We supply bench assembly equipment to small electronics and appliance factories in several countries. Many still glue housings by hand, and we want to offer them a four-axis benchtop gantry glue dispensing robot.

1. Volume: 300 a year, all alike.
2. The needle works over 400 mm across and 400 mm front to back. It has at least 100 mm of vertical travel, down to within 10 mm of the table.
3. Speeds: 800 mm/s level, 200 mm/s vertical, and 360 degrees/s in turning.
4. To reach inner and outer walls, the needle tilts by hand anywhere from 30 to 60 degrees from upright. It makes a full powered turn anywhere in the travel.
5. It carries 8 kg of work and jig on the table, and 3 kg on the tool.
6. The needle returns to a taught point within 0.05 mm.
7. Our customers' jigs use M4 screws on a 39 mm grid, five across by four deep, and 5 mm pins 58 mm apart across and 128 mm deep.
8. It takes 30 cc barrels, 25.4 mm outside, with Luer lock needles. Shop air is 0.5 MPa. The needle must not drip between shots.
9. It stands in a bench space 800 mm wide and 850 mm deep, not counting supply hose, mains lead and anything hand-held. Two people lift it: 50 kg at most.
10. Supply: 110 or 230 V; rated power 350 W.
11. Emergency stop to IEC 60204-1. The tool must not sink when power fails.
12. Operators teach paths at the machine, without a computer.
13. Falling glue must not reach the guides. A fitter reaches the electrics without turning the machine over.

The maker should have a general machine-building shop with turning, milling, sheet metal, welding and coating. It should also have suppliers for castings, mouldings, extrusions, circuit boards and motion parts.

The designer's answer:

**1. What the travel and payload ask**
The table with 8 kg of work, and the head with 3 kg on its tool, each come to about 10 kg. At 3 m/s² that is 30 N, or about 44 N with motor rotor and drag. An emergency stop from 800 mm/s in 0.2 s needs 4 m/s², so 40 N.

**2. Move the work, not the bridge**
- A travelling gantry would carry columns, beam, head and payload, about 20 kg. Stopping it in 0.2 s takes 80 N, but a suitable stepper gives only some 50 N at that speed.
- I fix the bridge and move the table front to back (Y). The head moves along the bridge (X).
- The price is depth: a 144 mm table with 400 mm of travel sweeps 544 mm. The 850 mm space allows it, and the table never leaves the base.

**3. 800 mm/s from a slow motor**
- A ball screw of 20 mm lead would turn at 2,400 rpm, where a stepper has little torque left.
- A toothed belt on a 20-tooth, 3 mm pitch pulley moves 60 mm a turn, so 800 rpm is enough.
- A 1.9 N m motor on the 9.55 mm pitch radius holds 199 N. I rate it at half, 99 N.
- Each run is tensioned to 35 N, because the motor shaft may carry only 75 N. Near the motor almost all of the pull comes off the short run, which on X, with 40 mm of the 1,020 mm belt left in it, goes slack at 35 × 1020/980 = 36 N, too little for the full 44 N ramp. In the half of the travel nearer the motor the controller therefore ramps at 2 m/s², or 44 − 10 = 34 N, which is to be tested there.
- Each axis has two size 12 rails, 500 mm long, with four blocks. A load of 80 N at the table's side edge puts 80 × 126/60 = 168 N on one rail, against 2.84 kN for a block.
- Past each end, a rubber pad takes ½ × 10 × 0.8² = 3.2 J.

**4. A bridge that stays square**
- The beam is a 95 × 99.5 mm hollow section. A 90 N head at mid-span bends it by about 0.002 mm (FL³/48EI, I = 2.05 × 10⁶ mm⁴), before its motor opening is counted.
- The columns stand outside the 540 mm base, which leaves that width for the tool.
- Four M6 screws hold each column, and eight M4 screws each beam end.
- At each of these joints one dowel sits in a round hole and locates. The other sits in a slot 1 mm longer than wide, and sets only the angle. Two round holes would bind on the scatter between the pieces.

**5. Lifting without sinking**
- A self-locking screw of 3 mm lead would need 4,000 rpm for 200 mm/s. A belt would leave 55 N × 9.55 mm = 0.53 N m hanging on the motor.
- A 12 × 10 ball screw turns at 1,200 rpm, and slide and payload turn it back with only 55 × 0.01/2π = 0.09 N m. A spring-applied 0.3 N m brake on the screw itself holds that, even if the belt to the motor breaks.
- The 1.2 N m motor gives about 339 N at half torque, against some 118 N asked at 3 m/s².
- One size 15 rail guides the slide.

**6. Turning the tool**
- A 3 kg tool at 100 mm radius has 0.03 kg m². Reaching 360 degrees/s in 0.5 s takes 0.38 N m. The 0.42 N m motor, rated at half, gives 0.21 N m direct, and 0.63 N m through a 3:1 belt.
- The 15 mm hardened shaft runs in two angular contact bearings 77 mm apart. The inner spacer is 0.02 mm shorter than the outer one, which sets the preload once the lock nut is tight.

**7. Tilt, and the room to turn**
- The holder swings on a pivot 46 mm from the needle's tip, and one screw clamps it in an arc slot from 20 to 75 degrees. The tip shifts when the tilt changes, and is then taught again.
- At either end of X, the shaft stands √(72.5² + 82.5²) − 2.5 = 107.3 mm from the column's rounded corner. At 45 degrees the tool's radius is about 106.6 mm, without its flexible air tube. At steeper tilts the controller limits the turn in the last 30 mm of X.

**8. Glue above, electrics below**
- A cover runs over the Y rails. The saddle reaches out under its skirts and up to the table, so no slot faces upward. The X carriage likewise reaches over and under the beam's cover. The gap above that cover is open, but it lies higher than the syringe.
- Supply, drivers and board lie on the base floor. The deck above them is in two halves that slide out to the rear.

**9. Stop, power and air**
- The stop button tells the board to brake X, Y and Z in 0.2 s, and the turn in 0.4 s. A relay cuts the drivers after 0.5 s, whatever the board does (category 1).
- The loads add up to about 7.8 A at 24 V, or 187 W, from a 350 W supply.
- Air passes filter, regulator and a three-way valve. An ejector draws on the valve's exhaust, so glue is pulled back after each shot.

**10. Leads to a moving head**
- A chain of 30 links at 20 mm pitch lets its ends stand 480 mm apart; the right end of X needs 459 mm.
- The syringe's air tube hangs outside in a loop, so the tool is limited to one turn.
- The head comes off at three electrical connectors and the air tube's coupler.

**Making, at 300 a year**
- Ten pieces come from eight aluminium 6063 extrusions, because ledges, slots and screw ports then cost no milling. The rail seats carry 0.4 mm of stock, and both are cut in one set-up.
- Most plates, blocks and housings are milled from 6061 plate and bar. Both spindle bearing seats are one bore.
- Floor, deck, head cover and regulator box are laser-cut steel, powder-coated, and bent where needed. The chain carrier, caps and end plates are stainless. Moulded covers would need tools for each shape.
- The shaft is turned from ground, hardened bar, and keeps its surface as sold.
- Motors, rails, ball screw, brake, belts, bearings, valves, supply and hand pendant are bought.

**Assembly and service**
1. Screw the base frame together; add nose, equipped floor and rear panel.
2. Build the Y module on its bed, dowel it down, then fit cover and table.
3. Build the beam; push columns and beam sideways onto their dowels. Clock Y square to X with the cross members eased.
4. Build the head on the X carriage. Tighten the ball screw's lower support with the slide low, and its upper mount with the slide high, so that the screw finds its own line.
5. Lay the leads with the base open, then slide in the deck.
6. To tension a belt, ease its motor plate's screws and turn the jack screw, reached with half the deck or the beam's hatch off.

**Check against the brief**
- Volume: suited to these processes; not costed.
- Travel: met. 400 × 400 mm, and about 120 mm vertical at 45 degrees. At 30 degrees the tip hangs 5.6 mm lower and leaves about 114 mm; at 60 degrees it stops about 8 mm above the table. Front to back, the needle covers from 111 mm ahead of the table's middle to 289 mm behind it, so work deeper than the table must overhang to the rear. Moving the head forward shifts this range forward by as much.
- Speeds: to be tested. At a mean 2 m/s², 800 mm/s needs a move of about 320 mm; from the motor's end, where it speeds up at a mean 1.75 m/s², 183 + 160 = 343 mm. Missed while gluing with a full tool: at 0.7 m/s², the 400 mm of either level axis allows only √(0.7 × 0.4) = 0.53 m/s. Reaching 800 mm/s there takes 0.8²/0.4 = 1.6 m/s², so the shaft must be 0.2 × 1.6/3/0.05 = 2.1 times as stiff. A 20 mm shaft gives (20/15)⁴ = 3.2 times, and needs larger bearings, housing and clamp.
- Tilt: met, 20 to 75 degrees.
- Full turn: missed at the ends of X. At 45 degrees the rigid tool clears the column by under 1 mm, but its air tube brushes it; at steeper tilts the turn is limited in the last 30 mm of X. The X carriage must hold the head further forward, by an amount to be worked out from the tool's sweep at 60 degrees with its tube; that loads the X blocks more.
- Payload: met for motor force (44 of 99 N) and guides (168 N on a Y rail and 100 × 93/70 = 133 N on an X rail, against 2.84 kN; 14.4 × 341/47 = 104 N on a Z block in an emergency stop, against 4.61 kN); the belts near their motors miss the full ramp, and are to be tested at 2 m/s². With 3 kg on the 0.6 kg tool, 10.8 N at 3 m/s² bends the shaft by about 0.2 mm at the tilt pivot, so with a full tool the controller ramps at 0.7 m/s² while gluing, which leaves 0.2 × 0.7/3 = 0.05 mm.
- Repeatability: to be tested. There are no encoders; 10 N of drag leaves the belt axes 9.55/50 × 10/199 = 0.01 mm off.
- Jigs and barrels: met. The table has 5 × 4 M4 holes on 39 mm and 5 mm pin holes 58 × 128 mm apart; the holder's ring is bored 25.7 mm for the 25.4 mm barrel.
- Shop air: met. The fittings take 10 bar, and the regulator, valve and ejector are ordered for 7, against 5 bar in the shop.
- No drip: to be tested for each glue.
- Space: to be worked out with the guard; about 682 × 770 mm without it. Work that uses the full 400 mm reaches 175 mm behind the base when the table is at the rear. From the nose that takes 834 of the 850 mm, so the guard must be laid out around it.
- Mass: 45 kg estimated without the guard, to be weighed. Four 3 mm polycarbonate screens of about 0.7 × 0.7 m, at 3.6 kg/m², add 4 × 0.49 × 3.6 = 7 kg. Together that is over 50 kg, so the guard must lift off and be carried by itself.
- Supply: met. The 350 W unit takes 110 or 230 V, and the loads ask 187 W of it.
- Emergency stop: to be tested. The level axes need 40 N of about 50 N available. Drag supplies 10 N of it, so the belts carry 30 N, against the 36 N at which a short run goes slack. To stop a full 3 kg tool from 360 degrees/s in 0.2 s would take 0.03 × 31.4 = 0.94 N m, which is above the 0.63 N m rated and below the 1.26 N m holding. So the turn brakes over 0.4 s, with 0.03 × 15.7 = 0.47 N m, and the relay waits 0.5 s; the tool turns on by 72 degrees. One relay alone cuts the drivers, and its contact can weld; a second in series, with monitoring, is to be worked out.
- No sinking: met at rest, 0.3 against 0.09 N m. A tool caught moving down at 200 mm/s runs on several millimetres while the brake closes. This stays open: the distance must be worked out from the brake's closing time, and the buyer asked whether it is allowed.
- Teaching: the pendant needs no computer, but its use with the guard's door open is to be worked out.
- Guides: met for falling glue; the gaps beside both covers stay open to dust.
- Electrics: met from above, but the guard must be off, and the deck needs 600 mm free behind the machine.
- Guarding: missed. The moving axes have no guard, and a needle at 800 mm/s can pierce a hand. The machine must get screens and a front door that stays locked until the axes rest; their fit within 800 × 850 mm, and slow teaching with the door open, are to be worked out.

**Still missing from the model below**
- Guard, the second stop relay with its monitoring, the head's new place and the stiffer shaft: no release without them.

design.py (build123d, millimetres) builds the pieces and their assembly, and ends with product, the parts list, where each made piece names the folder of its shop programs. Its other words: bodies: what moves as one, the first standing still; joins: how the copies of a body hold; joints: a tree, each at 0 in the pose drawn; stops: copies that meet at the end of a range; couples: gears, screws, belts and cables; cables: drawn only; order: each copy with the way it comes from, and how far; show: about six seconds of the product at work; beside: lies by the product; slings: cloth or cord fast to two bodies; carries: the load of its use; yearly: how many are made in a year; spec: the ratings, loads, sizes and flows of such a product; drives: what moves each axis; tools: tool points with their payload. Part 1 of 5:

FILE: design.py
"""Four-axis benchtop glue dispensing robot: moving table (Y), fixed bridge with a head (X), and one shaft that lifts (Z) and turns (R) a tilted syringe."""

import math
from functools import cache

from build123d import *


# ---- Base: x to the right of its middle, y behind its lower front face, z above the bench
FOOT_H, FOOT_D = 15, 38
BASE_W, BASE_H = 540, 115
DECK_Z = FOOT_H + BASE_H
NOSE_BACK, NOSE_OUT, NOSE_TOP, NOSE_SLOPE, NOSE_WALL = 49, 14, 31, 40, 2.5
NOSE_CHIN = ((-NOSE_OUT, 53.5), (0, 46))  # the undercut below the panel, y and height
NOSE_PORTS = ((33, 109.5), (-8.5, 66), (5.5, 5.5))
CAP_T = 1.5  # nose caps, column caps, end plates
NOSE_L = BASE_W - 2 * CAP_T
PANEL_DOWN, PANEL_X, PANEL_PITCH = 32, 65.5, 48.5  # four controls along the slope; the third is the stop
BUTTON_D, STOP_D = 19, 16
FACE_Z, ROCKER_X, SOCKET_X = 24, 182, -190.5
ROCKER_CUT, SOCKET_CUT, SOCKET_POSTS = (28.5, 22), (20, 11), 25  # DE-9 connector: posts 25 apart
SIDE_L, SIDE_W, LEDGE_W, LEDGE_T = 594.5, 25, 20, 6
SIDE_Y, REAR_Y = NOSE_BACK + SIDE_L / 2, NOSE_BACK + SIDE_L
SIDE_SLOTS, SLOT_W, SLOT_LIP, TOP_SLOT = (21, 99), 6.2, 2.5, 13.5  # T-slots for size 6 nuts
SIDE_PORT_IN, SIDE_PORTS = 16, (15, 100)
PANEL_T = 2  # floor, rear panel, and the strip under the Y module
PANEL_W, PANEL_L = BASE_W - 2 * SIDE_W - 0.6, SIDE_L - 0.6
DECK_T, DECK_IN, DECK_FLANGE, DECK_SCREWS, DECK_SCREW_DOWN = 1.5, 50, 16, 160, 10.5  # each half of the deck reaches under the Y module, and slides out to the rear
DECK_W, DECK_XS = PANEL_W / 2 - DECK_IN, [side * (PANEL_W / 2 + DECK_IN) / 2 for side in (-1, 1)]
DECK_TOP = DECK_Z - PANEL_T + DECK_T
CORNER, CORNER_SCREWS = (23, 10, 101), 58
CROSS, CROSS_YS, CROSS_SCREW_IN = (483, 30, 20), (-205, -20, 165), 36
LEDGE_IN, FLOOR_SCREW_YS, FOOT_YS = 35, (-280, -93, 93, 280), (-255, 255)
CABLE_Y, CABLE_WAY = 578, 34  # the way through side member and column

# ---- Electrics on the floor and in the rear panel; every terminal lies under one half of the deck, between the cross members
SUPPLY_AT, SUPPLY, SUPPLY_HOLES = (150, 525), (115, 215, 30), (50, 150)
DRIVER_X, DRIVER_YS, DRIVER, DRIVER_HOLES = -150, [160 + 95 * k for k in range(4)], (118, 75.5, 34), 112  # R, Z, X, Y
BOARD_AT, BOARD, BOARD_HOLES, STANDOFF_H = (143, 215), (160, 100, 1.6), [(x, y) for x in (-75, 0, 75) for y in (-45, 45)], 10
BOARD_PLUGS = {"R driver": (-72, -30), "Z driver": (-72, -10), "X driver": (-72, 10), "Y driver": (-72, 30), "Y home": (-62, 43), "X home": (-49, 43), "Z home": (-36, 43), "R home": (-23, 43),
               "brake": (-10, 43), "I/O": (13, 43), "RS232": (28, 43), "valve": (42, 43), "24 V": (60, 43), "pendant": (-55, -43), "start": (12, -43), "reset": (24, -43), "stop": (36, -43), "purge": (48, -43)}
RELAY_AT, RELAY_HOLES = (204, 365), 68
STRIPS_AT, STRIP_HOLES, STRIP_PITCH = ((125, 365), (125, 289)), 100, 11  # before and after the stop relay
EARTH_BAR_AT, EARTH_BAR_HOLES = (125, 402), 80
EARTH_AT, REAR_EARTH, NOSE_EARTH, FRAME_EARTH_Y = (75, 470), (205, -20), (212, 25), 470
FAN_X, FAN_S, FAN_T, FAN_HOLES = -120, 80, 25, 71.5
INLET_X, INLET_CUT, INLET_SCREWS = 150, (27.5, 32), 40  # IEC 60320 C14
REAR_SOCKET_XS = (60, 105)  # RS232, and inputs and outputs
FLOOR_Z, REAR_Z = FOOT_H + PANEL_T, FOOT_H + BASE_H / 2

# ---- Bridge
COLUMN_W, COLUMN_D, COLUMN_H, COLUMN_Y = 33, 110, 602.5, 522
COLUMN_IN, COLUMN_OUT, COLUMN_END = 5, 6, 4  # walls
COLUMN_BOLTS, COLUMN_GROOVES, COLUMN_SEAM = (27.5, 94.5), (20, 87), 80  # behind its front face
COLUMN_PORTS = ((9, 7), (16.5, COLUMN_SEAM))
COLUMN_DOWELS, BEAM_DOWEL = [(y, 109.5) for y in (14, 102)], 15.5  # in the inner walls: they set X square to Y
BEAM_Y, BEAM_Z, BEAM_H, BEAM_D, BEAM_WALL = 535, 569, 95, 97, 4  # BEAM_Y: the rail seats
BEAM_PORT_UP, BEAM_PORTS, BEAM_SCREW_WAY = 42.5, (3, 28, 53, 89), 7.5
X_COVER_L, X_COVER_H, X_COVER_TOP, X_COVER_BOW, X_COVER_RIB = 588, 77, 25, 3.5, 21  # ahead of the rail seats
X_COVER_SCREWS = (580, 30)

# ---- Both belt axes: x along the travel toward the motor, y across, z above the rail seats
TRAVEL = 400
BED_T, BELT_GROOVE, GROOVE_DEEP, PULLEY_WAY, SEAT_STOCK = 5, 24, 2.2, 25.6, 0.4
RAIL_12 = dict(length=500, w=12, h=8, pitch=25, top=13, gap=3, block=(34.7, 27), holes=(15, 20), deep=3.5)  # miniature rail, size 12
RAIL_15 = dict(length=220, w=15, h=10, pitch=40, top=16, gap=4, block=(42.1, 32), holes=(20, 25), deep=4)  # miniature rail, size 15
BLOCK_TOP = RAIL_12["top"]
NEMA_23 = dict(side=56.4, holes=47.14, pilot=38.1, shaft=8, out=28)  # NEMA 23 flange
NEMA_17 = dict(side=42, holes=31, pilot=22, shaft=5, out=24)  # NEMA 17 flange
XY_MOTOR_L, Z_MOTOR_L, R_MOTOR_L = 76, 56, 40
MOTOR_PLATE, MOTOR_SLOTS, TENSION = (60, 75, 7.5), (44, 66), 4
JACK, JACK_SCREWS = (10, 46), 36  # its screw pushes the motor's plate out to 35 N a run: 70 N on a shaft that may carry 75
JACK_X = -MOTOR_PLATE[0] / 2 - TENSION - JACK[0] / 2
MOTOR_FACE = -BED_T - MOTOR_PLATE[2]
PITCH, TEETH, R_TEETH = 3, 20, 60  # HTD 3M
BELT_BACK, BELT_LAND, BELT_TOOTH = 0.8, 0.38, 1.15
PULLEY_R = TEETH * PITCH / (2 * math.pi)
LONG_BELT_W, SHORT_BELT_W, BELT_Z = 15, 9, 7
HUB_L, FLANGE_T, BELT_PLAY = 7.5, 1.2, 1.3
CLAMP, CLAMP_AT, CLAMP_INNER, CLAMP_SCREWS = (37, 12.5), -12, 7, 26
KEEPER_T, KEEPER_SCREWS, BELT_SQUEEZE = 4, 18, 0.2
SWITCH_Y, SWITCH_HOLES, SWITCH_AHEAD, SLEEVE_D = 24, 16, 16, 4.5
VANE_HOLES, VANE_Z = (7, 13), 15.35
STOP_BLOCK, STOP_Y, STOP_SCREWS, STOP_SINK = (12, 22, 17.5), -24.5, 11, 6
PAD, PAD_GAP = (12, 22, 9), 0.5  # it gives 5 to take 3.2 J (10 kg at 800 mm/s) with 1.3 kN, while the blocks are still on their rails
IDLER_FLANGE, IDLER_SEAT = 22, -2.5

# ---- Y axis
Y_L, Y_W, Y_H = 582, 115, 26
Y_MID = NOSE_BACK + CAP_T + Y_L / 2
Y_TOP = Y_H - BED_T
Y_GAUGE, Y_BLOCKS, Y_RAILS_AT, Y_IDLER, Y_MOTOR = 60, 48, -10, -279, 261
Y_BED_PORT, Y_COVER_PORT, Y_BED_SCREW, Y_BED_DOWEL = (43, -0.5), (54, 17.3), 19, 9
Y_BED_SCREW_WAY = 5  # for M4: it takes up the play of the three cross members on their ledges
Y_BED_EDGE, Y_BED_RIB, Y_COVER_T = -2.5, (46.5, 2.6), 1.8
Y_NOW = -183
SADDLE_L, SADDLE_W, SADDLE_TOP, SADDLE_GAP = 96, 137, 25, 1.5  # the gap to bed and cover, which are left as extruded
SADDLE_WALL, SADDLE_ROOF = (SADDLE_W - Y_W) / 2 - SADDLE_GAP, Y_TOP - Y_COVER_T - SADDLE_GAP
TABLE, TABLE_GRID, TABLE_SCREWS, TABLE_PINS = (192, 144, 9), 39, 58, (58, 128)

# ---- X axis and drag chain
X_GAUGE, X_BLOCKS, X_IDLER, X_MOTOR = 70, 36, -246, 234
CARRIAGE_MID = 6  # right of the shaft, and so are the rails: the shaft's travel lies midway between the columns
X_NOW = -93
HATCH_XS, HATCH_H, HATCH_WAY, HATCH_SCREW_XS = (146, 269), 92, (156, 76), (152, 250)  # behind the X motor
CARRIAGE, CARRIAGE_ROOF, CARRIAGE_TOP, ARM_Y = (78, 102), 19, 37, 45
BELT_ROOM_W, BELT_ROOM_DEEP = 27, 4  # under the carriage, which runs over the motor's pulley at the right end
ARM_SCREWS, ARM_DOWELS = (-34, 34), (-18, 18)
LINK, LINK_H, LINK_W, CHAIN_X, CHAIN_Y = 20, 17.5, 38, -204, 585
LOWER_LINKS, BEND_PINS, UPPER_LINKS, CHAIN_SCREWS = 16, 7, 8, 22  # the upper run ends behind the head
CHAIN_TURNS = [0] * LOWER_LINKS + [180 * k / BEND_PINS for k in range(1, BEND_PINS)] + [180] * UPPER_LINKS
CHAIN_PINS = [(sum(LINK * math.cos(math.radians(a)) for a in CHAIN_TURNS[:k]), sum(LINK * math.sin(math.radians(a)) for a in CHAIN_TURNS[:k])) for k in range(len(CHAIN_TURNS) + 1)]
CHAIN_Z = BEAM_Z + BEAM_H / 2 + LINK_H / 2
CHAIN_FIXED_SCREW, CHAIN_MOVING_SCREW = CHAIN_X - 11, CHAIN_X + CHAIN_PINS[-1][0] - 28
CARRIER_Z, CARRIER_XS, CARRIER_SCREWS = CHAIN_Z + CHAIN_PINS[-1][1] + LINK_H / 2, (7, 64), (16, 48)
CARRIER_SOCKET, SOCKET_D = (56, 19), 8  # for the Z switch and the brake

# ---- Head: x and y from the shaft, z above the bench
HEAD_MID, HEAD_W, HEAD_FRONT, HEAD_REAR, HEAD_BOX = 24, 118, -41, 59.5, 134
HEAD_BOTTOM, HEAD_BOX_Z, HEAD_TOP, HEAD_T, HEAD_R = 495.5, 739, 812, 1.2, 9
HEAD_IN = HEAD_W - 2 * HEAD_T
BACK_FACE, BACK_T, BOTTOM_T, TOP_T = 44, 12, 5, 6
BACK_Z, TOP_Z = HEAD_BOTTOM + BOTTOM_T, 782
BACK_MID = BACK_FACE + BACK_T / 2
SHAFT_X, SHAFT_Y = X_NOW - CARRIAGE_MID, BEAM_Y - CARRIAGE_TOP - BACK_T - BACK_FACE
EDGE_SCREWS = [HEAD_MID + k * 38 for k in (-1, 0, 1)]
COVER_SCREW_ZS = [511 + k * 78 for k in range(4)]
LID_HOLE = (-4, -2)
Z_TRAVEL, Z_UP = 120, 9
Z_DOWN = Z_TRAVEL - Z_UP
Z_RAIL_Z, Z_BLOCKS, RAIL_DOWEL_ZS = 612, 47, (532, 692)  # the rail is laid against two dowels
SLIDE_Z, SLIDE_H, SLIDE_T, SLIDE_XS = 614, 90, 8, (-25, 25)
SLIDE_BACK = BACK_FACE - RAIL_15["top"]
HOUSING, HOUSING_SCREW_X, HOUSING_SCREW_ZS, HOUSING_DOWEL_Z = (50, 40, SLIDE_H), 19.75, (9, 69), 39
BRIDGE_Z, BRIDGE_T, BRIDGE_SCREWS, BRIDGE_DOWELS = SLIDE_Z + SLIDE_H, 10, (38, 28), 41
R_SEAT_ZS, R_SEAT_CORNER = (18, 22), (29, 10.5)  # raised, so that the belt runs on the motor's shaft, 16 from its face
HOUSING_Z, LIP = BRIDGE_Z - HOUSING[2], 4
SPINDLE_BEARING, FIXED_BEARING, END_BEARING = (15, 32, 9), (10, 26, 8), (8, 22, 7)  # 7002, 7000, 608
SHIM = 0.3  # under each bearing pair, chosen at assembly so that its cap clamps the rings
SPACER_L = HOUSING[2] - LIP - 2 * SPINDLE_BEARING[2]
PRELOAD = 0.02  # the 7002 pair stands back to back; the lock nut draws it up on an inner spacer so much shorter, about 150 N
SHAFT_D, SHAFT_Z, SHAFT_SEAT = 15, 421, 12
PULLEY_Z, SHAFT_TOP = BRIDGE_Z + 28, BRIDGE_Z + 48
SHAFT_NECK, SHAFT_FLAT, CLIP_GROOVE = 13.6, (0.5, 10), (14.3, 1.1)  # groove for a DIN 471 circlip 15 x 1
INNER_SPACER, OUTER_SPACER = (SHAFT_D + 0.1, 19.5), (27.5, SPINDLE_BEARING[1] - 0.1)
R_CENTRES, R_ANGLE, VANE_R = 56.8, -17.5, 27  # centres for a belt of 80 teeth
R_VANE, R_VANE_IN, R_VANE_SCREW_R = (1.6, 14, 2), 10, 18  # wall, height, flange
SCREW_AT, SCREW_Z, SCREW_L, SCREW_LEAD, NUT_PCD = (54, 25), 566, 200, 10, 32
NUT_WAY = 24.5  # the ball nut floats in it, and finds the screw's line before its flange is screwed tight
Z_CENTRES, Z_ANGLE = 75, 116.5  # centres for a belt of 70 teeth
MOUNT, MOUNT_SCREWS = (44, 34, 20), (34, 24)  # the ball screw's fixed end
SUPPORT, SUPPORT_SCREWS, SUPPORT_SEAT = (44, 39, 20), 33, 8  # its lower end
BRAKE_D, BRAKE_L, BRAKE_PCD, BRAKE_BORE = 37, 30, 32, 6  # under the support; 0.3 N m, of which slide and payload (55 N) ask 0.09
Z_SWITCH_AT, Z_VANE_Y = (29, BRIDGE_Z + BRIDGE_T + Z_UP + SWITCH_AHEAD), 32.5
BUFFER_D, BUFFER_BORE, BUFFER_CORE, Z_BUFFER_H = 12, 7.7, 8, 12  # a Z stop is a steel sleeve with a rubber ring stretched over it
Z_BUFFERS = ((25, BRIDGE_Z - Z_DOWN - 6.5), (75, BRIDGE_Z + BRIDGE_T + Z_UP + 6.5))
GUIDE_X, GUIDE_W, GUIDE_L, GUIDE_SCREWS = -32.5, 14, 198, (-24, -14)  # the R motor's flat cable lies on it
FLAT_T, FLAT_W, FLAT_Y, FLAT_CLIP = 2, 12, -27, (11, 660)  # from there it rolls in a loop of radius 20 to a clip on the slide
R_MOTOR_AT = (R_CENTRES * math.cos(math.radians(R_ANGLE)), R_CENTRES * math.sin(math.radians(R_ANGLE)))
Z_MOTOR_AT = (SCREW_AT[0] + Z_CENTRES * math.cos(math.radians(Z_ANGLE)), SCREW_AT[1] + Z_CENTRES * math.sin(math.radians(Z_ANGLE)))

# ---- Tool
CLAMP_Z, SHAFT_CLAMP, CLAMP_GAP, SHAFT_CLAMP_SCREWS = 438.5, (48, 19, 33), 0.25, (30, 23)
DROP_FACE, DROP_BACK, DROP_BOTTOM = 17.5, 25, 362
ARC_AT, ARC_T, ARC_R, ARC_SLOT_R, ARC_SLOT_W, ARC_END = (-14, 318), 3, 78, 58.5, 5, 165  # about the tilt pivot
ARC_SCREWS, ARC_ARM_Z, ARC_MARK = 20, 41, 28
TILT, TILT_PLATE_T, TILT_SPAN = 45, 7.5, ((-24, 20), (-10, 69.5))
PIVOT = (8, 45.5)  # across and up from the needle's tip
BARREL_OUT = 28.5  # from the tilt plate's face to the syringe's axis
BAR, BAR_ZS, BAR_SCREWS = (22, 10.5), (32, 107), (64, 83.5)
RING_T, NOSE_T, HOLDER_SCREWS = 8, 7, 12
BARREL_D, BARREL_BORE, BARREL_TOP, LUER_D = 25.4, 22.6, 137, 10.8
LUER_LEAD_IN = 2
COUPLER_AT, COUPLER_WAY, COUPLER_L = (-231, 448, 276), (-0.1, 0.95, 0.3), 40

# ---- Regulator box: x from its middle, y behind its front, z above its underside
SHEET_T = 1.5
BOX_AT, BOX = (-344.5, 497, 129.5), (50, 145, 230)
GAUGE_Z, PORT_Z, VACUUM_X, OUTLET_X, REGULATOR_Z, BOX_ROCKER_ZS = 190, 151.5, -10, 12, 117, (20, 44)
BOX_ROCKER_CUT, FILTER_Z, BOX_LEAD_Z, VALVE_AT, VALVE_HOLES = (19.2, 13), 190, 22, (93, 53), 35
BOX_FEET, BOX_FOOT_H, BOX_SCREWS = [(y, z) for y in (24, 121) for z in (28, 202)], 15, [(13, 25), (13, 120)]
CRADLE_XS, CRADLE_YS, CRADLE_H, CRADLE_LIP = (-28.5, 41.5), (-5, 150), 81, 14
BRACKET_ZS, BRACKET_END, BRACKET_SCREW_ZS, CRADLE_SCREW_Y, CRADLE_SCREW_ZS = (130.5, 209.5), 628, (135, 205), 502.5, (142, 194)
GROMMET_YS, GROMMET_Z, GROMMET_D = (558, 591), 96, 12  # air and valve lead, in the left column

# ---- Teach pendant: x across, y up its face from the lower end, z out of its face
PENDANT_AT, PENDANT_YAW, PENDANT_LEAN, PENDANT_ROLL = (-311.7, 338.5, 44), 11, 22, -3.5
PENDANT_W, PENDANT_GRIP, PENDANT_L, PENDANT_T, PENDANT_SEAM = 112, 76, 204, 30, 16
SCREEN, SCREEN_Y, KEY_PITCH = (62, 46), 162, 14.5
JOG_YS, NUMBER_YS, SOFT_KEY_Y = (109.5, 95, 80.5), (67.5, 55.5, 43.5, 31.5), 123.5

# ---- Screws and holes. Screws, set screws and lock nuts in the axes, the head and the fan are set with medium threadlocker.
CLEAR = {2.5: 2.9, 3: 3.4, 4: 4.5, 5: 5.5, 6: 6.6}
THREAD = {2.5: 0.45, 3: 0.5, 4: 0.7, 5: 0.8, 6: 1}
SINK_D = {3: 6.5, 4: 8, 5: 9.5, 6: 11}
CLINCH_HOLE = {3: 4.2, 4: 5.4}
DOWEL_PRESS, DOWEL_SLIP, DOWEL_IN, LEAD_IN = 3.98, 4.02, 5.5, 0.5
DOWEL_HOLE = DOWEL_IN + 0.5
DOWEL_FLOAT = 1  # a dowel's slot is so much longer than wide
EDGE_BREAK, LIP_R = 0.3, 0.4  # on cut edges that a hand meets, and on the lips of extruded grooves

UP, DOWN, RIGHT, LEFT, BACK, FRONT = (0, 0, 1), (0, 0, -1), (1, 0, 0), (-1, 0, 0), (0, 1, 0), (0, -1, 0)
BOTH = (-1, 1)
ADD, CUT = Mode.ADD, Mode.SUBTRACT
STANDING, HANGING = (Align.CENTER, Align.CENTER, Align.MIN), (Align.CENTER, Align.CENTER, Align.MAX)


# ================================================================ Features

def seat(point, up, across=None):
    """The place of a screw's head, of a hole's mouth or of a panel fitting."""
    return Location(Plane(origin=point, x_dir=across, z_dir=up))


def seats(points, up, frame=Location(), across=None):
    return [frame * seat(point, up, across) for point in points]


def half(size):
    return -size / 2, size / 2


def square(across, along, z=0, at=(0, 0)):
    """Four points on a rectangle."""
    return [(at[0] + x, at[1] + y, z) for x in half(across) for y in half(along)]


def raised(points, z):
    return [(point[0], point[1], z) for point in points]


def block(xs, ys, zs, mode=ADD):
    with Locations((sum(xs) / 2, sum(ys) / 2, sum(zs) / 2)):
        Box(abs(xs[1] - xs[0]), abs(ys[1] - ys[0]), abs(zs[1] - zs[0]), mode=mode)


def rod(d, z0, z1, at=(0, 0), mode=ADD):
    with Locations((*at, (z0 + z1) / 2)):
        Cylinder(d / 2, abs(z1 - z0), mode=mode)


def drill(points, up, d, depth):
    with Locations(*seats(points, up)):
        Cylinder(d / 2, depth, align=HANGING, mode=CUT)


def tap(points, up, size, depth):
    """A blind thread, with its core hole three pitches deeper."""
    drill(points, up, size, depth)
    drill(points, up, size - THREAD[size], depth + 3 * THREAD[size])


def counterbore(points, up, size, depth, sink):
    drill(points, up, CLEAR[size], depth)
    drill(points, up, SINK_D[size], sink)


def bore(point, up, d, depth, lead_in=LEAD_IN):
    """A seat or pilot bore with its lead-in."""
    drill([point], up, d, depth)
    with Locations(seat(point, up)):
        Cone(d / 2 - 0.1, d / 2 + lead_in, lead_in + 0.1, align=HANGING, mode=CUT)


def patch(xs, ys, radius=0, mode=ADD):
    """A rectangle in the open sketch."""
    with Locations((sum(xs) / 2, sum(ys) / 2)):
        if radius:
            RectangleRounded(abs(xs[1] - xs[0]), abs(ys[1] - ys[0]), radius, mode=mode)
        else:
            Rectangle(abs(xs[1] - xs[0]), abs(ys[1] - ys[0]), mode=mode)


def discs(points, d, mode=ADD):
    with Locations(*[point[:2] for point in points]):
        Circle(d / 2, mode=mode)


def outline(*corners, mode=ADD):
    """A polygon in the open sketch; a corner (x, y, r) is rounded."""
    face = Face(Wire.make_polygon([corner[:2] for corner in corners]))
    for x, y, *radius in corners:
        if radius and radius[0] > 0:
            face = face.fillet_2d(radius[0], [face.vertices().sort_by_distance((x, y, 0))[0]])
    add(face if face.normal_at().Z > 0 else -face, mode=mode)


def mirrored(*corners):
    """The corners of a right half, then those of its mirror image."""
    return [*corners, *[(-x, *rest) for x, *rest in reversed(corners)]]


def wall(t, *corners):
    """A wall or bent sheet of thickness t, to the left of the line through the corners (x, y, radius on that line)."""
    points = [Vector(*corner[:2]) for corner in corners]
    ways = [(b - a).normalized() for a, b in zip(points, points[1:])]
    other = []
    for corner, point, a, b in zip(corners, points, ways[:1] + ways, ways + ways[-1:]):
        moved = point + Vector(-a.Y - b.Y, a.X + b.X) * (t / (1 + a.dot(b)))
        other.append((moved.X, moved.Y, *[r - math.copysign(t, a.cross(b).Z) for r in corner[2:]]))
    outline(*corners, *reversed(other))


def rim(sheet, t):
    """The cut edges of a bent sheet without holes, on both its sides. On sheets too large for the tumbler they are brushed by hand."""
    cuts = [face for face in sheet.faces() if any(abs(edge.length - t) < 0.001 for edge in face.edges())]
    return [edge for face in cuts for edge in face.edges() if abs(edge.length - t) > 0.001]


def turned(*profile):
    """A solid of revolution about z in the open part, from corners (radius, z)."""
    with BuildSketch(Plane.XZ) as section:
        outline(*profile)
    revolve(section.sketch, Axis.Z)


def hexagon(flats, z0, z1, mode=ADD):
    with BuildSketch(Plane.XY.offset(z0)) as section:
        RegularPolygon(flats / 2, 6, major_radius=False)
    extrude(section.sketch, z1 - z0, mode=mode)


def slab(size, radius, z0, z1, mode=ADD):
    with BuildSketch(Plane.XY.offset(z0)) as section:
        RectangleRounded(*size, radius)
    extrude(section.sketch, z1 - z0, mode=mode)


# ================================================================ Base

def side_section():
    deck, shelf = BASE_H - PANEL_T, BASE_H - PANEL_T - CROSS[2]
    with BuildSketch() as section:
        patch((-SIDE_W, 0), (0, BASE_H), 0.8)
        patch((-SIDE_W - 3, -SIDE_W + 1), (deck - 3, deck))  # ledge for the deck
        patch((-SIDE_W - LEDGE_W, -SIDE_W + 1), (shelf - LEDGE_T, shelf))  # for the cross members
        patch((-SIDE_W - LEDGE_W, -SIDE_W + 1), (PANEL_T, PANEL_T + LEDGE_T))  # for the floor
        outline((-22, 20.5, 1), (-11, 20.5, 1), (-11, 29.5, 1), (-3, 29.5, 1), (-3, 90.5, 1), (-11, 90.5, 1), (-11, 94.5, 1), (-22, 94.5, 1), mode=CUT)
        patch((-22, -3), (3, 10), 1, CUT)
        for z in SIDE_SLOTS:
            patch((-SLOT_LIP, 0), (z - SLOT_W / 2, z + SLOT_W / 2), mode=CUT)
            patch((-8, -SLOT_LIP), (z - 5.6, z + 5.6), 0.5, CUT)
        patch((-TOP_SLOT - SLOT_W / 2, -TOP_SLOT + SLOT_W / 2), (BASE_H - 2, BASE_H), mode=CUT)
        patch((-TOP_SLOT - 5.6, -TOP_SLOT + 5.6), (BASE_H - 7, BASE_H - 2), 0.5, CUT)
        discs([(-SIDE_PORT_IN, z) for z in SIDE_PORTS], 5 - THREAD[5], CUT)
    return section.sketch


def side_member(left):
    hand = -1 if left else 1
    with BuildPart() as side:
        extrude(Plane.XZ * side_section(), SIDE_L / 2, both=True)
        for end in BOTH:
            drill([(-SIDE_PORT_IN, end * SIDE_L / 2, z) for z in SIDE_PORTS], (0, end, 0), 5, 14)
        drill([(-CROSS_SCREW_IN, hand * y + dy, BASE_H - PANEL_T - CROSS[2]) for y in CROSS_YS for dy in half(CROSS[1] / 2)], UP, 5, LEDGE_T)
        drill([(-LEDGE_IN, y, PANEL_T) for y in FLOOR_SCREW_YS], DOWN, 4, LEDGE_T)
        drill([(-LEDGE_IN, y, PANEL_T) for y in FOOT_YS], DOWN, 6, LEDGE_T)
        drill([(0, hand * (COLUMN_Y + y - SIDE_Y), z) for y, z in COLUMN_DOWELS], RIGHT, DOWEL_PRESS, DOWEL_HOLE)
        if left:  # the way for the cables
            with BuildSketch(Plane.YZ):
                with Locations((SIDE_Y - CABLE_Y, BASE_H / 2)):
                    RectangleRounded(CABLE_WAY, 50, 7)
            extrude(amount=-SIDE_W, mode=CUT)
        else:
            drill([(-LEDGE_IN, FRAME_EARTH_Y - SIDE_Y, PANEL_T)], DOWN, 4, LEDGE_T)
    return side.part


def make_right_side_member():
    return side_member(False)


def make_left_side_member():
    return side_member(True)


def nose_line(back):
    """The outside of the nose, from the top round to the underside."""
    knee = BASE_H - (NOSE_TOP + NOSE_OUT) * math.tan(math.radians(NOSE_SLOPE))
    return (back, BASE_H), (NOSE_TOP, BASE_H, 7), (-NOSE_OUT, knee, 8), (*NOSE_CHIN[0], 6), (*NOSE_CHIN[1], 3.5), (0, 0, 3), (back, 0)


def nose_section():
    with BuildSketch() as section:
        wall(NOSE_WALL, *nose_line(NOSE_BACK))
        discs(NOSE_PORTS, 8.4)
        discs(NOSE_PORTS, 4 - THREAD[4], CUT)
    return section.sketch


PANEL_UP = (0, -math.sin(math.radians(NOSE_SLOPE)), math.cos(math.radians(NOSE_SLOPE)))
CONTROLS = [(PANEL_X + k * PANEL_PITCH, NOSE_TOP - PANEL_DOWN * PANEL_UP[2], BASE_H + PANEL_DOWN * PANEL_UP[1]) for k in range(4)]
BUTTONS, STOP = [CONTROLS[k] for k in (0, 1, 3)], CONTROLS[2]


def make_nose():
    with BuildPart() as nose:
        extrude(Plane.YZ * nose_section(), NOSE_L / 2, both=True)
        for end in BOTH:
            drill([(end * NOSE_L / 2, y, z) for y, z in NOSE_PORTS], (end, 0, 0), 4, 11)
        drill(BUTTONS, PANEL_UP, BUTTON_D + 0.2, NOSE_WALL)
        drill([STOP], PANEL_UP, STOP_D + 0.2, NOSE_WALL)
        drill([(*NOSE_EARTH, 0)], DOWN, CLEAR[4], NOSE_WALL)
        with BuildSketch(Plane.XZ):
            with Locations((ROCKER_X, FACE_Z)):
                RectangleRounded(*ROCKER_CUT, 1.6)
            with Locations((SOCKET_X, FACE_Z)):
                RectangleRounded(*SOCKET_CUT, 2)
            discs([(SOCKET_X + x, FACE_Z) for x in half(SOCKET_POSTS)], CLEAR[3])
        extrude(amount=-NOSE_WALL, mode=CUT)
    return nose.part


CORNER_Y = NOSE_BACK - CORNER[1] / 2
CAP_HOLES = [*NOSE_PORTS, *[(CORNER_Y, BASE_H / 2 + z) for z in half(CORNER_SCREWS)]]


def make_nose_cap():
    with BuildPart() as cap:
        with BuildSketch(Plane.YZ):
            outline(*nose_line(NOSE_BACK))
            discs(CAP_HOLES, CLEAR[4], CUT)
        extrude(amount=CAP_T / 2, both=True)
    return cap.part


CORNER_HOLES = [(CAP_T - SIDE_PORT_IN, -CORNER[1] / 2, z - BASE_H / 2) for z in SIDE_PORTS]


def make_corner_block():  # ties a nose cap to the end of a side member
    with BuildPart() as corner:
        block((-CORNER[0], 0), half(CORNER[1]), half(CORNER[2]))
        counterbore(CORNER_HOLES, FRONT, 5, CORNER[1], 5)
        tap([(0, 0, z) for z in half(CORNER_SCREWS)], RIGHT, 4, 11)
    return corner.part


CROSS_HOLES = square(BASE_W - 2 * CROSS_SCREW_IN, CROSS[1] / 2)


def make_cross_member():
    with BuildPart() as cross:
        Box(*CROSS, align=HANGING)
        counterbore(CROSS_HOLES, UP, 5, CROSS[2], 6)
        tap([(x, 0, 0) for x in half(2 * Y_BED_SCREW)], UP, 4, 12)
        drill([(-Y_BED_SCREW, Y_BED_DOWEL, 0)], UP, DOWEL_PRESS, DOWEL_HOLE)
    return cross.part


Y_SWITCH_X = Y_RAILS_AT - (TRAVEL + SADDLE_L) / 2 - SWITCH_AHEAD


def make_deck(brushed=True):  # one half; its origin is on top, at the back of the rear panel
    with BuildPart() as deck:
        with BuildSketch(Plane.YZ):
            wall(DECK_T, (DECK_T, -DECK_FLANGE), (DECK_T, 0, 2 * DECK_T), (-PANEL_L - PANEL_T, 0))
        extrude(amount=DECK_W / 2, both=True)
        if brushed:
            chamfer(rim(deck, DECK_T), EDGE_BREAK)
        drill([(x, DECK_T, -DECK_SCREW_DOWN) for x in (0, *half(DECK_SCREWS))], BACK, CLEAR[4], DECK_T)  # the middle one is for its earth stud
    return deck.part


def make_deck_strip(brushed=True):  # it stays under the Y module, and carries that clear of the deck's halves
    with BuildPart() as strip:
        with BuildSketch():
            patch(half(2 * DECK_IN - 0.6), (-PANEL_L / 2, SIDE_L / 2 + PANEL_T), 1)
            discs([(x, y) for x in half(2 * Y_BED_SCREW) for y in CROSS_YS] + [(-Y_BED_SCREW, y + Y_BED_DOWEL) for y in CROSS_YS[::2]], CLEAR[5], CUT)
            motor = Y_MID + Y_MOTOR - SIDE_Y
            patch(half(MOTOR_PLATE[1] + 4), (motor + JACK_X - 20, motor + MOTOR_PLATE[0] / 2 + TENSION), 2, CUT)  # the Y motor and its jack hang through
            with Locations((-SWITCH_Y, Y_MID + Y_SWITCH_X - SIDE_Y)):
                SlotCenterToCenter(SWITCH_HOLES, 16, mode=CUT)  # for the home switch's lead and screws
            discs([(0, Y_MID + Y_IDLER - SIDE_Y)], 12, CUT)  # for the idler's nut
        extrude(amount=-PANEL_T)
        if brushed:
            chamfer([edge for side in strip.faces().filter_by(Axis.Z) for edge in side.outer_wire().edges()], EDGE_BREAK)
    return strip.part


LEDGE_X = BASE_W / 2 - LEDGE_IN
FLOOR_HOLES = [(x, SIDE_Y + y) for x in half(2 * LEDGE_X) for y in FLOOR_SCREW_YS]
FEET = [(x, SIDE_Y + y) for x in half(2 * LEDGE_X) for y in FOOT_YS]
SUPPLY_SCREWS = [point[:2] for point in square(*SUPPLY_HOLES, at=SUPPLY_AT)]
DRIVER_SCREWS = [(DRIVER_X + x, y) for y in DRIVER_YS for x in half(DRIVER_HOLES)]
RELAY_SCREWS = [(RELAY_AT[0], RELAY_AT[1] + y) for y in half(RELAY_HOLES)]
STRIP_SCREWS = [(x + dx, y) for (x, y), holes in (*[(spot, STRIP_HOLES) for spot in STRIPS_AT], (EARTH_BAR_AT, EARTH_BAR_HOLES)) for dx in half(holes)]
ELECTRICS_SCREWS = DRIVER_SCREWS + RELAY_SCREWS + STRIP_SCREWS
STANDOFFS = [(BOARD_AT[0] + x, BOARD_AT[1] + y) for x, y in BOARD_HOLES]


def make_floor_panel():
    def own(points):
        return [(x, y - SIDE_Y) for x, y in points]

    with BuildPart() as floor:
        with BuildSketch():
            RectangleRounded(PANEL_W, PANEL_L, 1)
            discs(own([*FLOOR_HOLES, *SUPPLY_SCREWS, EARTH_AT]), CLEAR[4], CUT)
            discs(own(FEET), CLEAR[6], CUT)
            discs(own(ELECTRICS_SCREWS), CLINCH_HOLE[4], CUT)
            discs(own(STANDOFFS), CLINCH_HOLE[3], CUT)
            with Locations((0, 95 - SIDE_Y)):
                with GridLocations(14, 0, 24, 1):  # the fan draws its air in here
                    SlotOverall(50, 4, rotation=90, mode=CUT)
        extrude(amount=PANEL_T)
    return floor.part


REAR_HOLES = [(x, z - BASE_H / 2) for x in half(BASE_W - 2 * SIDE_PORT_IN) for z in SIDE_PORTS]
FAN_SCREWS = [point[:2] for point in square(FAN_HOLES, FAN_HOLES, at=(FAN_X, 0))]
DECK_HOLES = [(x + dx, DECK_TOP - DECK_SCREW_DOWN - REAR_Z) for x in DECK_XS for dx in half(DECK_SCREWS)]


def make_rear_panel():
    with BuildPart() as rear:
        with BuildSketch(Plane.XZ):
            RectangleRounded(BASE_W, BASE_H, 1)
            patch(half(BASE_W - 2 * SIDE_W), (BASE_H / 2 - PANEL_T, BASE_H), mode=CUT)
            for x in DECK_XS:  # each half of the deck passes over the panel, and its earth stud through a notch
                patch((x - DECK_W / 2 - 0.3, x + DECK_W / 2 + 0.3), (BASE_H / 2 - 2 * PANEL_T, BASE_H), mode=CUT)
                patch((x - 42, x + 10), (DECK_HOLES[0][1] - 5, BASE_H), 2, CUT)
            discs(DECK_HOLES, CLINCH_HOLE[4], CUT)
            discs(REAR_HOLES, CLEAR[5], CUT)
            discs([*FAN_SCREWS, REAR_EARTH], CLEAR[4], CUT)
            for z in range(-32, 33, 8):
                with Locations((FAN_X, z)):
                    SlotOverall(round(2 * math.sqrt((FAN_S / 2 - 2) ** 2 - z * z)), 4.5, mode=CUT)
            with Locations((INLET_X, 0)):
                RectangleRounded(*INLET_CUT, 2, mode=CUT)
            discs([(INLET_X + x, 0) for x in half(INLET_SCREWS)], CLINCH_HOLE[3], CUT)
            with Locations(*[(x, 0) for x in REAR_SOCKET_XS]):
                RectangleRounded(*SOCKET_CUT[::-1], 2, mode=CUT)
                SlotCenterToCenter(SOCKET_POSTS, CLEAR[3], rotation=90, mode=CUT)
        extrude(amount=-PANEL_T)
    return rear.part


def make_motion_board():
    with BuildPart() as board:
        with BuildSketch():
            Rectangle(*BOARD[:2])
            discs(BOARD_HOLES, 3.2, CUT)
        extrude(amount=BOARD[2])
    return board.part


# ================================================================ Bridge

def column_section(hand):
    with BuildSketch() as section:
        patch((0, COLUMN_W), (0, COLUMN_D), 2.5)
        patch((COLUMN_IN, COLUMN_W - COLUMN_OUT), (COLUMN_END, COLUMN_SEAM - 1.5), 1.5, CUT)
        patch((COLUMN_IN, COLUMN_W - COLUMN_OUT), (COLUMN_SEAM + 1.5, COLUMN_D - 3), 1, CUT)
        discs(COLUMN_PORTS, 9)
        fillet(section.vertices().sort_by_distance((*COLUMN_PORTS[0], 0))[:2], LIP_R)  # the roots of the front port
        discs(COLUMN_PORTS, 4 - THREAD[4], CUT)
        for y in COLUMN_GROOVES:
            patch((0, 1.2), (y - 2.3, y + 2.3), mode=CUT)
        patch((COLUMN_W - 1, COLUMN_W), (COLUMN_SEAM - 1.2, COLUMN_SEAM + 1.2), mode=CUT)
        inner, *_, outer = section.vertices().filter_by_position(Axis.Y, COLUMN_END, COLUMN_D - COLUMN_END).group_by(Axis.X)
        fillet(inner + outer, LIP_R)  # the lips of the grooves and the seam
        if hand < 0:
            mirror(about=Plane.YZ, mode=Mode.REPLACE)
    return section.sketch


COLUMN_BOLT_SPOTS = [(y, z) for y in COLUMN_BOLTS for z in SIDE_SLOTS]
BEAM_SCREW_SPOTS = [(BEAM_Y + y - COLUMN_Y, BEAM_Z + z - FOOT_H) for y in BEAM_PORTS for z in half(2 * BEAM_PORT_UP)]
BEAM_DOWEL_SPOTS = [(BEAM_Y + BEAM_DOWEL - COLUMN_Y, BEAM_Z + z - FOOT_H) for z in half(2 * BEAM_PORT_UP)]
BEAM_SLEEVE = 24  # carries a beam screw's head across the hollow


def column(hand):
    out = (hand, 0, 0)
    with BuildPart() as post:
        extrude(column_section(hand), COLUMN_H)
        chamfer(post.edges().group_by(Axis.Z)[0], EDGE_BREAK)  # the foot is open below
        drill([(hand * COLUMN_W, y, z) for y, z in COLUMN_BOLT_SPOTS], out, SINK_D[6], COLUMN_W - COLUMN_IN)
        drill([(hand * COLUMN_W, y, z) for y, z in COLUMN_BOLT_SPOTS], out, CLEAR[6], COLUMN_W)
        drill([(hand * COLUMN_W, y, z) for y, z in BEAM_SCREW_SPOTS], out, BEAM_SCREW_WAY, COLUMN_OUT)
        drill([(hand * COLUMN_W, y, z) for y, z in BEAM_SCREW_SPOTS], out, CLEAR[4], COLUMN_W)
        drill([(hand * x, y, COLUMN_H) for x, y in COLUMN_PORTS], UP, 4, 9)
        for hole, slot, turn in ((*COLUMN_DOWELS, 0), (*reversed(BEAM_DOWEL_SPOTS), 90)):  # one dowel locates; the other, in a slot that points at it, only sets the angle
            drill([(0, *hole)], (-hand, 0, 0), DOWEL_SLIP, COLUMN_IN)
            with BuildSketch(Plane.YZ):
                with Locations(slot):
                    SlotCenterToCenter(DOWEL_FLOAT, DOWEL_SLIP, rotation=turn)
            extrude(amount=hand * COLUMN_IN, mode=CUT)
        drill([(hand * (X_COVER_SCREWS[0] - BASE_W) / 2, 0, BEAM_Z + z - FOOT_H) for z in half(X_COVER_SCREWS[1])], FRONT, 3, COLUMN_END)
        if hand < 0:
            with BuildSketch(Plane.YZ):  # cable ways from the base and into the beam
                with Locations((CABLE_Y - COLUMN_Y, BASE_H / 2 + 4), (CABLE_Y - COLUMN_Y, BEAM_Z - FOOT_H - 4)):
                    RectangleRounded(CABLE_WAY, 58, 7)
            extrude(amount=-COLUMN_IN, mode=CUT)
            drill([(-1.2, y, z - FOOT_H) for y in COLUMN_GROOVES for z in BRACKET_SCREW_ZS], RIGHT, 4, COLUMN_IN - 1.2)
            drill([(-COLUMN_W, y - COLUMN_Y, GROMMET_Z - FOOT_H) for y in GROMMET_YS], LEFT, GROMMET_D, COLUMN_OUT)
    return post.part


def make_right_column():
    return column(1)


def make_left_column():
    return column(-1)


def make_column_cap():
    with BuildPart() as cap:
        with BuildSketch():
            patch((0, COLUMN_W), (0, COLUMN_D), 2.5)
            discs(COLUMN_PORTS, CLEAR[4], CUT)
        extrude(amount=CAP_T / 2, both=True)
    return cap.part


def rail_holes(rail):
    count = int((rail["length"] - 10) // rail["pitch"]) + 1
    return [(k - (count - 1) / 2) * rail["pitch"] for k in range(count)]


def bed_holes(gauge, rails_at, idler, motor, slide_l):
    """The holes that both belt axes have, by what they hold."""
    switch_x, stop_x = rails_at - (TRAVEL + slide_l) / 2 - SWITCH_AHEAD, (TRAVEL + slide_l + STOP_BLOCK[0]) / 2 + PAD_GAP + PAD[0]
    return {"rails": [(rails_at + x, y, 0) for y in half(gauge) for x in rail_holes(RAIL_12)], "motor": square(*MOTOR_SLOTS, at=(motor, 0)), "idler": [(idler, 0, 0)], "pulley": [(motor, 0, 0)],
            "switch": [(switch_x, SWITCH_Y + y, 0) for y in half(SWITCH_HOLES)], "lead": [(switch_x, SWITCH_Y, 0)], "jack": [(motor + JACK_X, y, 0) for y in half(JACK_SCREWS)],
            "stops": [(rails_at + end * stop_x, STOP_Y + y, 0) for end in BOTH for y in half(STOP_SCREWS)]}


Y_BED = bed_holes(Y_GAUGE, Y_RAILS_AT, Y_IDLER, Y_MOTOR, SADDLE_L)
X_BED = bed_holes(X_GAUGE, CARRIAGE_MID, X_IDLER, X_MOTOR, CARRIAGE[0])


def drill_bed(holes):
    drill(holes["rails"] + holes["switch"], UP, 3, BED_T)
    drill(holes["motor"] + holes["jack"] + holes["stops"], UP, 4, BED_T)
    drill(holes["idler"], UP, IDLER_FLANGE + 1, -IDLER_SEAT)
    drill(holes["idler"], UP, CLEAR[5], BED_T)
    drill(holes["lead"], UP, SLEEVE_D, BED_T)
    with BuildSketch() as way:  # the motor's pulley comes through
        with Locations(*holes["pulley"]):
            SlotCenterToCenter(TENSION, PULLEY_WAY)
    extrude(way.sketch, -BED_T, mode=CUT)


def beam_section(stock=0):
    """stock: what the extrusion carries on the rail seats."""
    top, rail_edge = BEAM_H / 2, (X_GAUGE + RAIL_12["w"]) / 2
    ports = [(y, -z) for y in half(2 * BEAM_PORT_UP) for z in (*BEAM_PORTS, BEAM_DOWEL)]
    with BuildSketch() as section:
        outline(*mirrored((top, -BEAM_D, 2.5), (top, 2.5, 2), (rail_edge - stock, 2.5), (rail_edge - stock, stock), (BELT_GROOVE / 2, stock), (BELT_GROOVE / 2, -GROOVE_DEEP)))
        patch(half(BEAM_H - 2 * BEAM_WALL), (3 - BEAM_D, -BED_T), 1, CUT)
        discs(ports, 8.4)
        for y in half(2 * BEAM_PORT_UP):
            patch((y - 4.2, y + 4.2), (2 - BEAM_D, -BEAM_PORTS[-1]))
        patch(half(2 * rail_edge - 2 * stock), (stock, 3), mode=CUT)
        discs(ports, 4 - THREAD[4], CUT)
    return section.sketch

HATCH_HOLES = [(x, y) for x in HATCH_SCREW_XS for y in half(2 * BEAM_PORT_UP)]


def make_beam():
    with BuildPart() as beam:
        extrude(Plane.YZ * beam_section(), BASE_W / 2, both=True)
        with BuildSketch(Plane.XZ):  # the left end's rear edge stands free of the column's round corner, and is broken
            with Locations((-BASE_W / 2, -BEAM_D)):
                RegularPolygon(EDGE_BREAK, 4)
        extrude(amount=BEAM_H / 2, both=True, mode=CUT)
        for end in BOTH:
            drill([(end * BASE_W / 2, y, -z) for y in half(2 * BEAM_PORT_UP) for z in BEAM_PORTS], (end, 0, 0), 4, 13.5)
            drill([(end * BASE_W / 2, y, -BEAM_DOWEL) for y in half(2 * BEAM_PORT_UP)], (end, 0, 0), DOWEL_PRESS, DOWEL_HOLE)
        drill_bed(X_BED)
        with BuildSketch(Plane.XY.offset(-BEAM_D)):  # the motor goes in from behind, with its plate and pulley on
            patch((HATCH_WAY[0], BASE_W / 2 + 10), half(HATCH_WAY[1]), 7)
        extrude(amount=4, mode=CUT)
        tap([(x, y, -BEAM_D) for x, y in HATCH_HOLES], DOWN, 3, 5.2)
        with BuildSketch(Plane.XZ.offset(-BEAM_H / 2)):  # the cables rise into the chain
            patch((CHAIN_X - 50, CHAIN_X - 19), (BEAM_Y - CHAIN_Y - 15, BEAM_Y - CHAIN_Y + 15), 5)
        extrude(amount=10, mode=CUT)
        drill([(CHAIN_FIXED_SCREW, BEAM_H / 2, BEAM_Y - CHAIN_Y + z) for z in half(CHAIN_SCREWS)], BACK, 4, BEAM_WALL)
    return beam.part


def make_motor_hatch():
    with BuildPart() as hatch:
        with BuildSketch():
            patch(HATCH_XS, half(HATCH_H), 2)
            discs(HATCH_HOLES, CLEAR[3], CUT)
        extrude(amount=-CAP_T)
    return hatch.part


def x_cover_section():
    edge, top = X_COVER_H / 2, X_COVER_TOP - X_COVER_RIB
    with BuildSketch() as section:
        with BuildLine():
            ThreePointArc((-edge, top - X_COVER_BOW), (0, top), (edge, top - X_COVER_BOW))
            Line((edge, top - X_COVER_BOW), (edge, top - X_COVER_BOW - 1.8))
            ThreePointArc((edge, top - X_COVER_BOW - 1.8), (0, top - 1.8), (-edge, top - X_COVER_BOW - 1.8))
            Line((-edge, top - X_COVER_BOW - 1.8), (-edge, top - X_COVER_BOW))
        make_face()
        for y in half(X_COVER_SCREWS[1]):
            patch((y - 4, y + 4), (0, top - 1.5))
    return section.sketch


X_COVER_SEAT = 3  # the spot faces, above the ribs


def make_beam_cover():
    with BuildPart() as cover:
        extrude(Plane.YZ * x_cover_section(), X_COVER_L / 2, both=True)
        counterbore(square(*X_COVER_SCREWS, z=X_COVER_SEAT + 2), UP, 3, X_COVER_SEAT + 2, 2)
    return cover.part


def block_holes(gauge, spacing, z):
    return [point for y in half(gauge) for x in half(spacing) for point in square(*RAIL_12["holes"], z=z, at=(x, y))]


CLAMP_HOLES = [(CLAMP_AT + x, 0) for x in half(CLAMP_SCREWS)]
SLIDE_SCREW_SEAT = BLOCK_TOP + 3


def make_x_carriage():  # reaches over and under the beam's cover
    end, side, arm = CARRIAGE[0] / 2, CARRIAGE[1] / 2, X_COVER_H / 2 + 1
    with BuildPart() as carriage:
        with BuildSketch(Plane.YZ):
            outline(*mirrored((side, BLOCK_TOP), (side, CARRIAGE_TOP), (arm, CARRIAGE_TOP), (arm, CARRIAGE_ROOF)))
        extrude(amount=end, both=True)
        with BuildSketch(Plane.XY.offset(BLOCK_TOP)):  # room for the belt and its pulleys
            Rectangle(CARRIAGE[0], BELT_ROOM_W)
            patch([CLAMP_AT + x for x in half(CLAMP[0])], half(2 * CLAMP_INNER), mode=CUT)
        extrude(amount=BELT_ROOM_DEEP, mode=CUT)
        counterbore(block_holes(X_GAUGE, X_BLOCKS, CARRIAGE_TOP) + [(x, y, CARRIAGE_TOP) for x, y in CLAMP_HOLES], UP, 3, CARRIAGE_TOP - BLOCK_TOP, CARRIAGE_TOP - SLIDE_SCREW_SEAT)
        tap([(x, y, CARRIAGE_TOP) for x in ARM_SCREWS for y in half(2 * ARM_Y)], UP, 4, 11)
        drill([(x, ARM_Y, CARRIAGE_TOP) for x in ARM_DOWELS], UP, DOWEL_PRESS, CARRIAGE_TOP - BLOCK_TOP)
        tap([(-end, SWITCH_Y + y, VANE_Z) for y in VANE_HOLES], LEFT, 2.5, 5)
    return carriage.part


def make_motor_plate():  # the jack screw slides it in its slots to tension the belt; a key reaches it with the deck or the hatch off
    with BuildPart() as plate:
        with BuildSketch():
            RectangleRounded(*MOTOR_PLATE[:2], 3)
            with Locations(*square(*MOTOR_SLOTS)):
                SlotCenterToCenter(TENSION, CLEAR[4], mode=CUT)
        extrude(amount=MOTOR_PLATE[2])
        bore((0, 0, 0), DOWN, NEMA_23["pilot"] + 0.1, MOTOR_PLATE[2])
        drill(square(NEMA_23["holes"], NEMA_23["holes"]), DOWN, 4, MOTOR_PLATE[2])
    return plate.part


def make_jack_block():
    with BuildPart() as jack:
        block(half(JACK[0]), half(JACK[1]), (0, MOTOR_PLATE[2]))
        drill([(0, y, 0) for y in half(JACK_SCREWS)], DOWN, CLEAR[4], MOTOR_PLATE[2])
        drill([(-JACK[0] / 2, 0, MOTOR_PLATE[2] / 2)], LEFT, 4, JACK[0])
    return jack.part


def make_stop_block():
    with BuildPart() as stop:
        Box(*STOP_BLOCK, align=STANDING)
        counterbore([(0, y, STOP_BLOCK[2]) for y in half(STOP_SCREWS)], UP, 4, STOP_BLOCK[2], STOP_SINK)
    return stop.part


def make_buffer():  # 90 Shore A; it stands over the rail's end, and meets the slide itself
    with BuildPart() as pad:
        Box(*PAD, align=HANGING)
    return pad.part


CLAMP_FACE, KEEPER_FACE = PULLEY_R - BELT_LAND, PULLEY_R + BELT_BACK - BELT_SQUEEZE
CLAMP_GROOVES, GROOVE_D, TOOTH_SEAT = [(k + 0.5) * PITCH for k in range(-6, 6)], 2, 1.1


def make_belt_clamp():  # both ends of the belt meet on it, each with six teeth in round HTD 3M grooves
    with BuildPart() as clamp:
        with BuildSketch(Plane.XY.offset(BLOCK_TOP)):
            patch(half(CLAMP[0]), (-CLAMP_INNER, CLAMP_FACE))
            with Locations(*[(x, CLAMP_FACE) for x in CLAMP_GROOVES]):
                SlotOverall(2 * TOOTH_SEAT, GROOVE_D, rotation=90, mode=CUT)
        extrude(amount=-CLAMP[1])
        tap([(x, 0, BLOCK_TOP) for x in half(CLAMP_SCREWS)], UP, 3, 7)
        tap([(x, CLAMP_FACE, BELT_Z) for x in half(KEEPER_SCREWS)], BACK, 3, 6)
    return clamp.part


def make_belt_keeper():  # its screws pass through the belt's ends, and squeeze the teeth into the clamp
    with BuildPart() as keeper:
        block(half(CLAMP[0]), (KEEPER_FACE, KEEPER_FACE + KEEPER_T), (BLOCK_TOP - CLAMP[1], BLOCK_TOP - 0.5))
        drill([(x, KEEPER_FACE + KEEPER_T, BELT_Z) for x in half(KEEPER_SCREWS)], BACK, CLEAR[3], KEEPER_T)
    return keeper.part


def make_home_vane():  # breaks the beam of a home switch
    with BuildPart() as vane:
        with BuildSketch(Plane.XZ.offset(SADDLE_ROOF - VANE_Z)):
            wall(1, (-0.5, SWITCH_AHEAD + 4), (-0.5, 0, 2), (16.5, 0))
        extrude(amount=-9)
        drill([(x, 0, 1) for x in VANE_HOLES], UP, CLEAR[2.5], 1)
    return vane.part


# ================================================================ Y module and table

def y_bed_section(stock=0):
    """stock: what the extrusion carries on the rail seats."""
    rail_edge, edge, (rib, rib_top) = (Y_GAUGE + RAIL_12["w"]) / 2 - stock, Y_W / 2, Y_BED_RIB
    with BuildSketch() as section:
        outline(*mirrored((edge, -BED_T, 0.5), (edge, Y_BED_EDGE, 0.5), (rib, Y_BED_EDGE, 0.5), (rib, rib_top, 1), (rail_edge, rib_top), (rail_edge, stock), (BELT_GROOVE / 2, stock), (BELT_GROOVE / 2, -GROOVE_DEEP)))
        discs([(side * Y_BED_PORT[0], Y_BED_PORT[1]) for side in BOTH], 4 - THREAD[4], CUT)
    return section.sketch


Y_BED_SCREWS = [(SIDE_Y + x - Y_MID, y, 0) for x in CROSS_YS for y in half(2 * Y_BED_SCREW)]
Y_BED_DOWELS = [(SIDE_Y + x + Y_BED_DOWEL - Y_MID, Y_BED_SCREW, 0) for x in CROSS_YS[::2]]
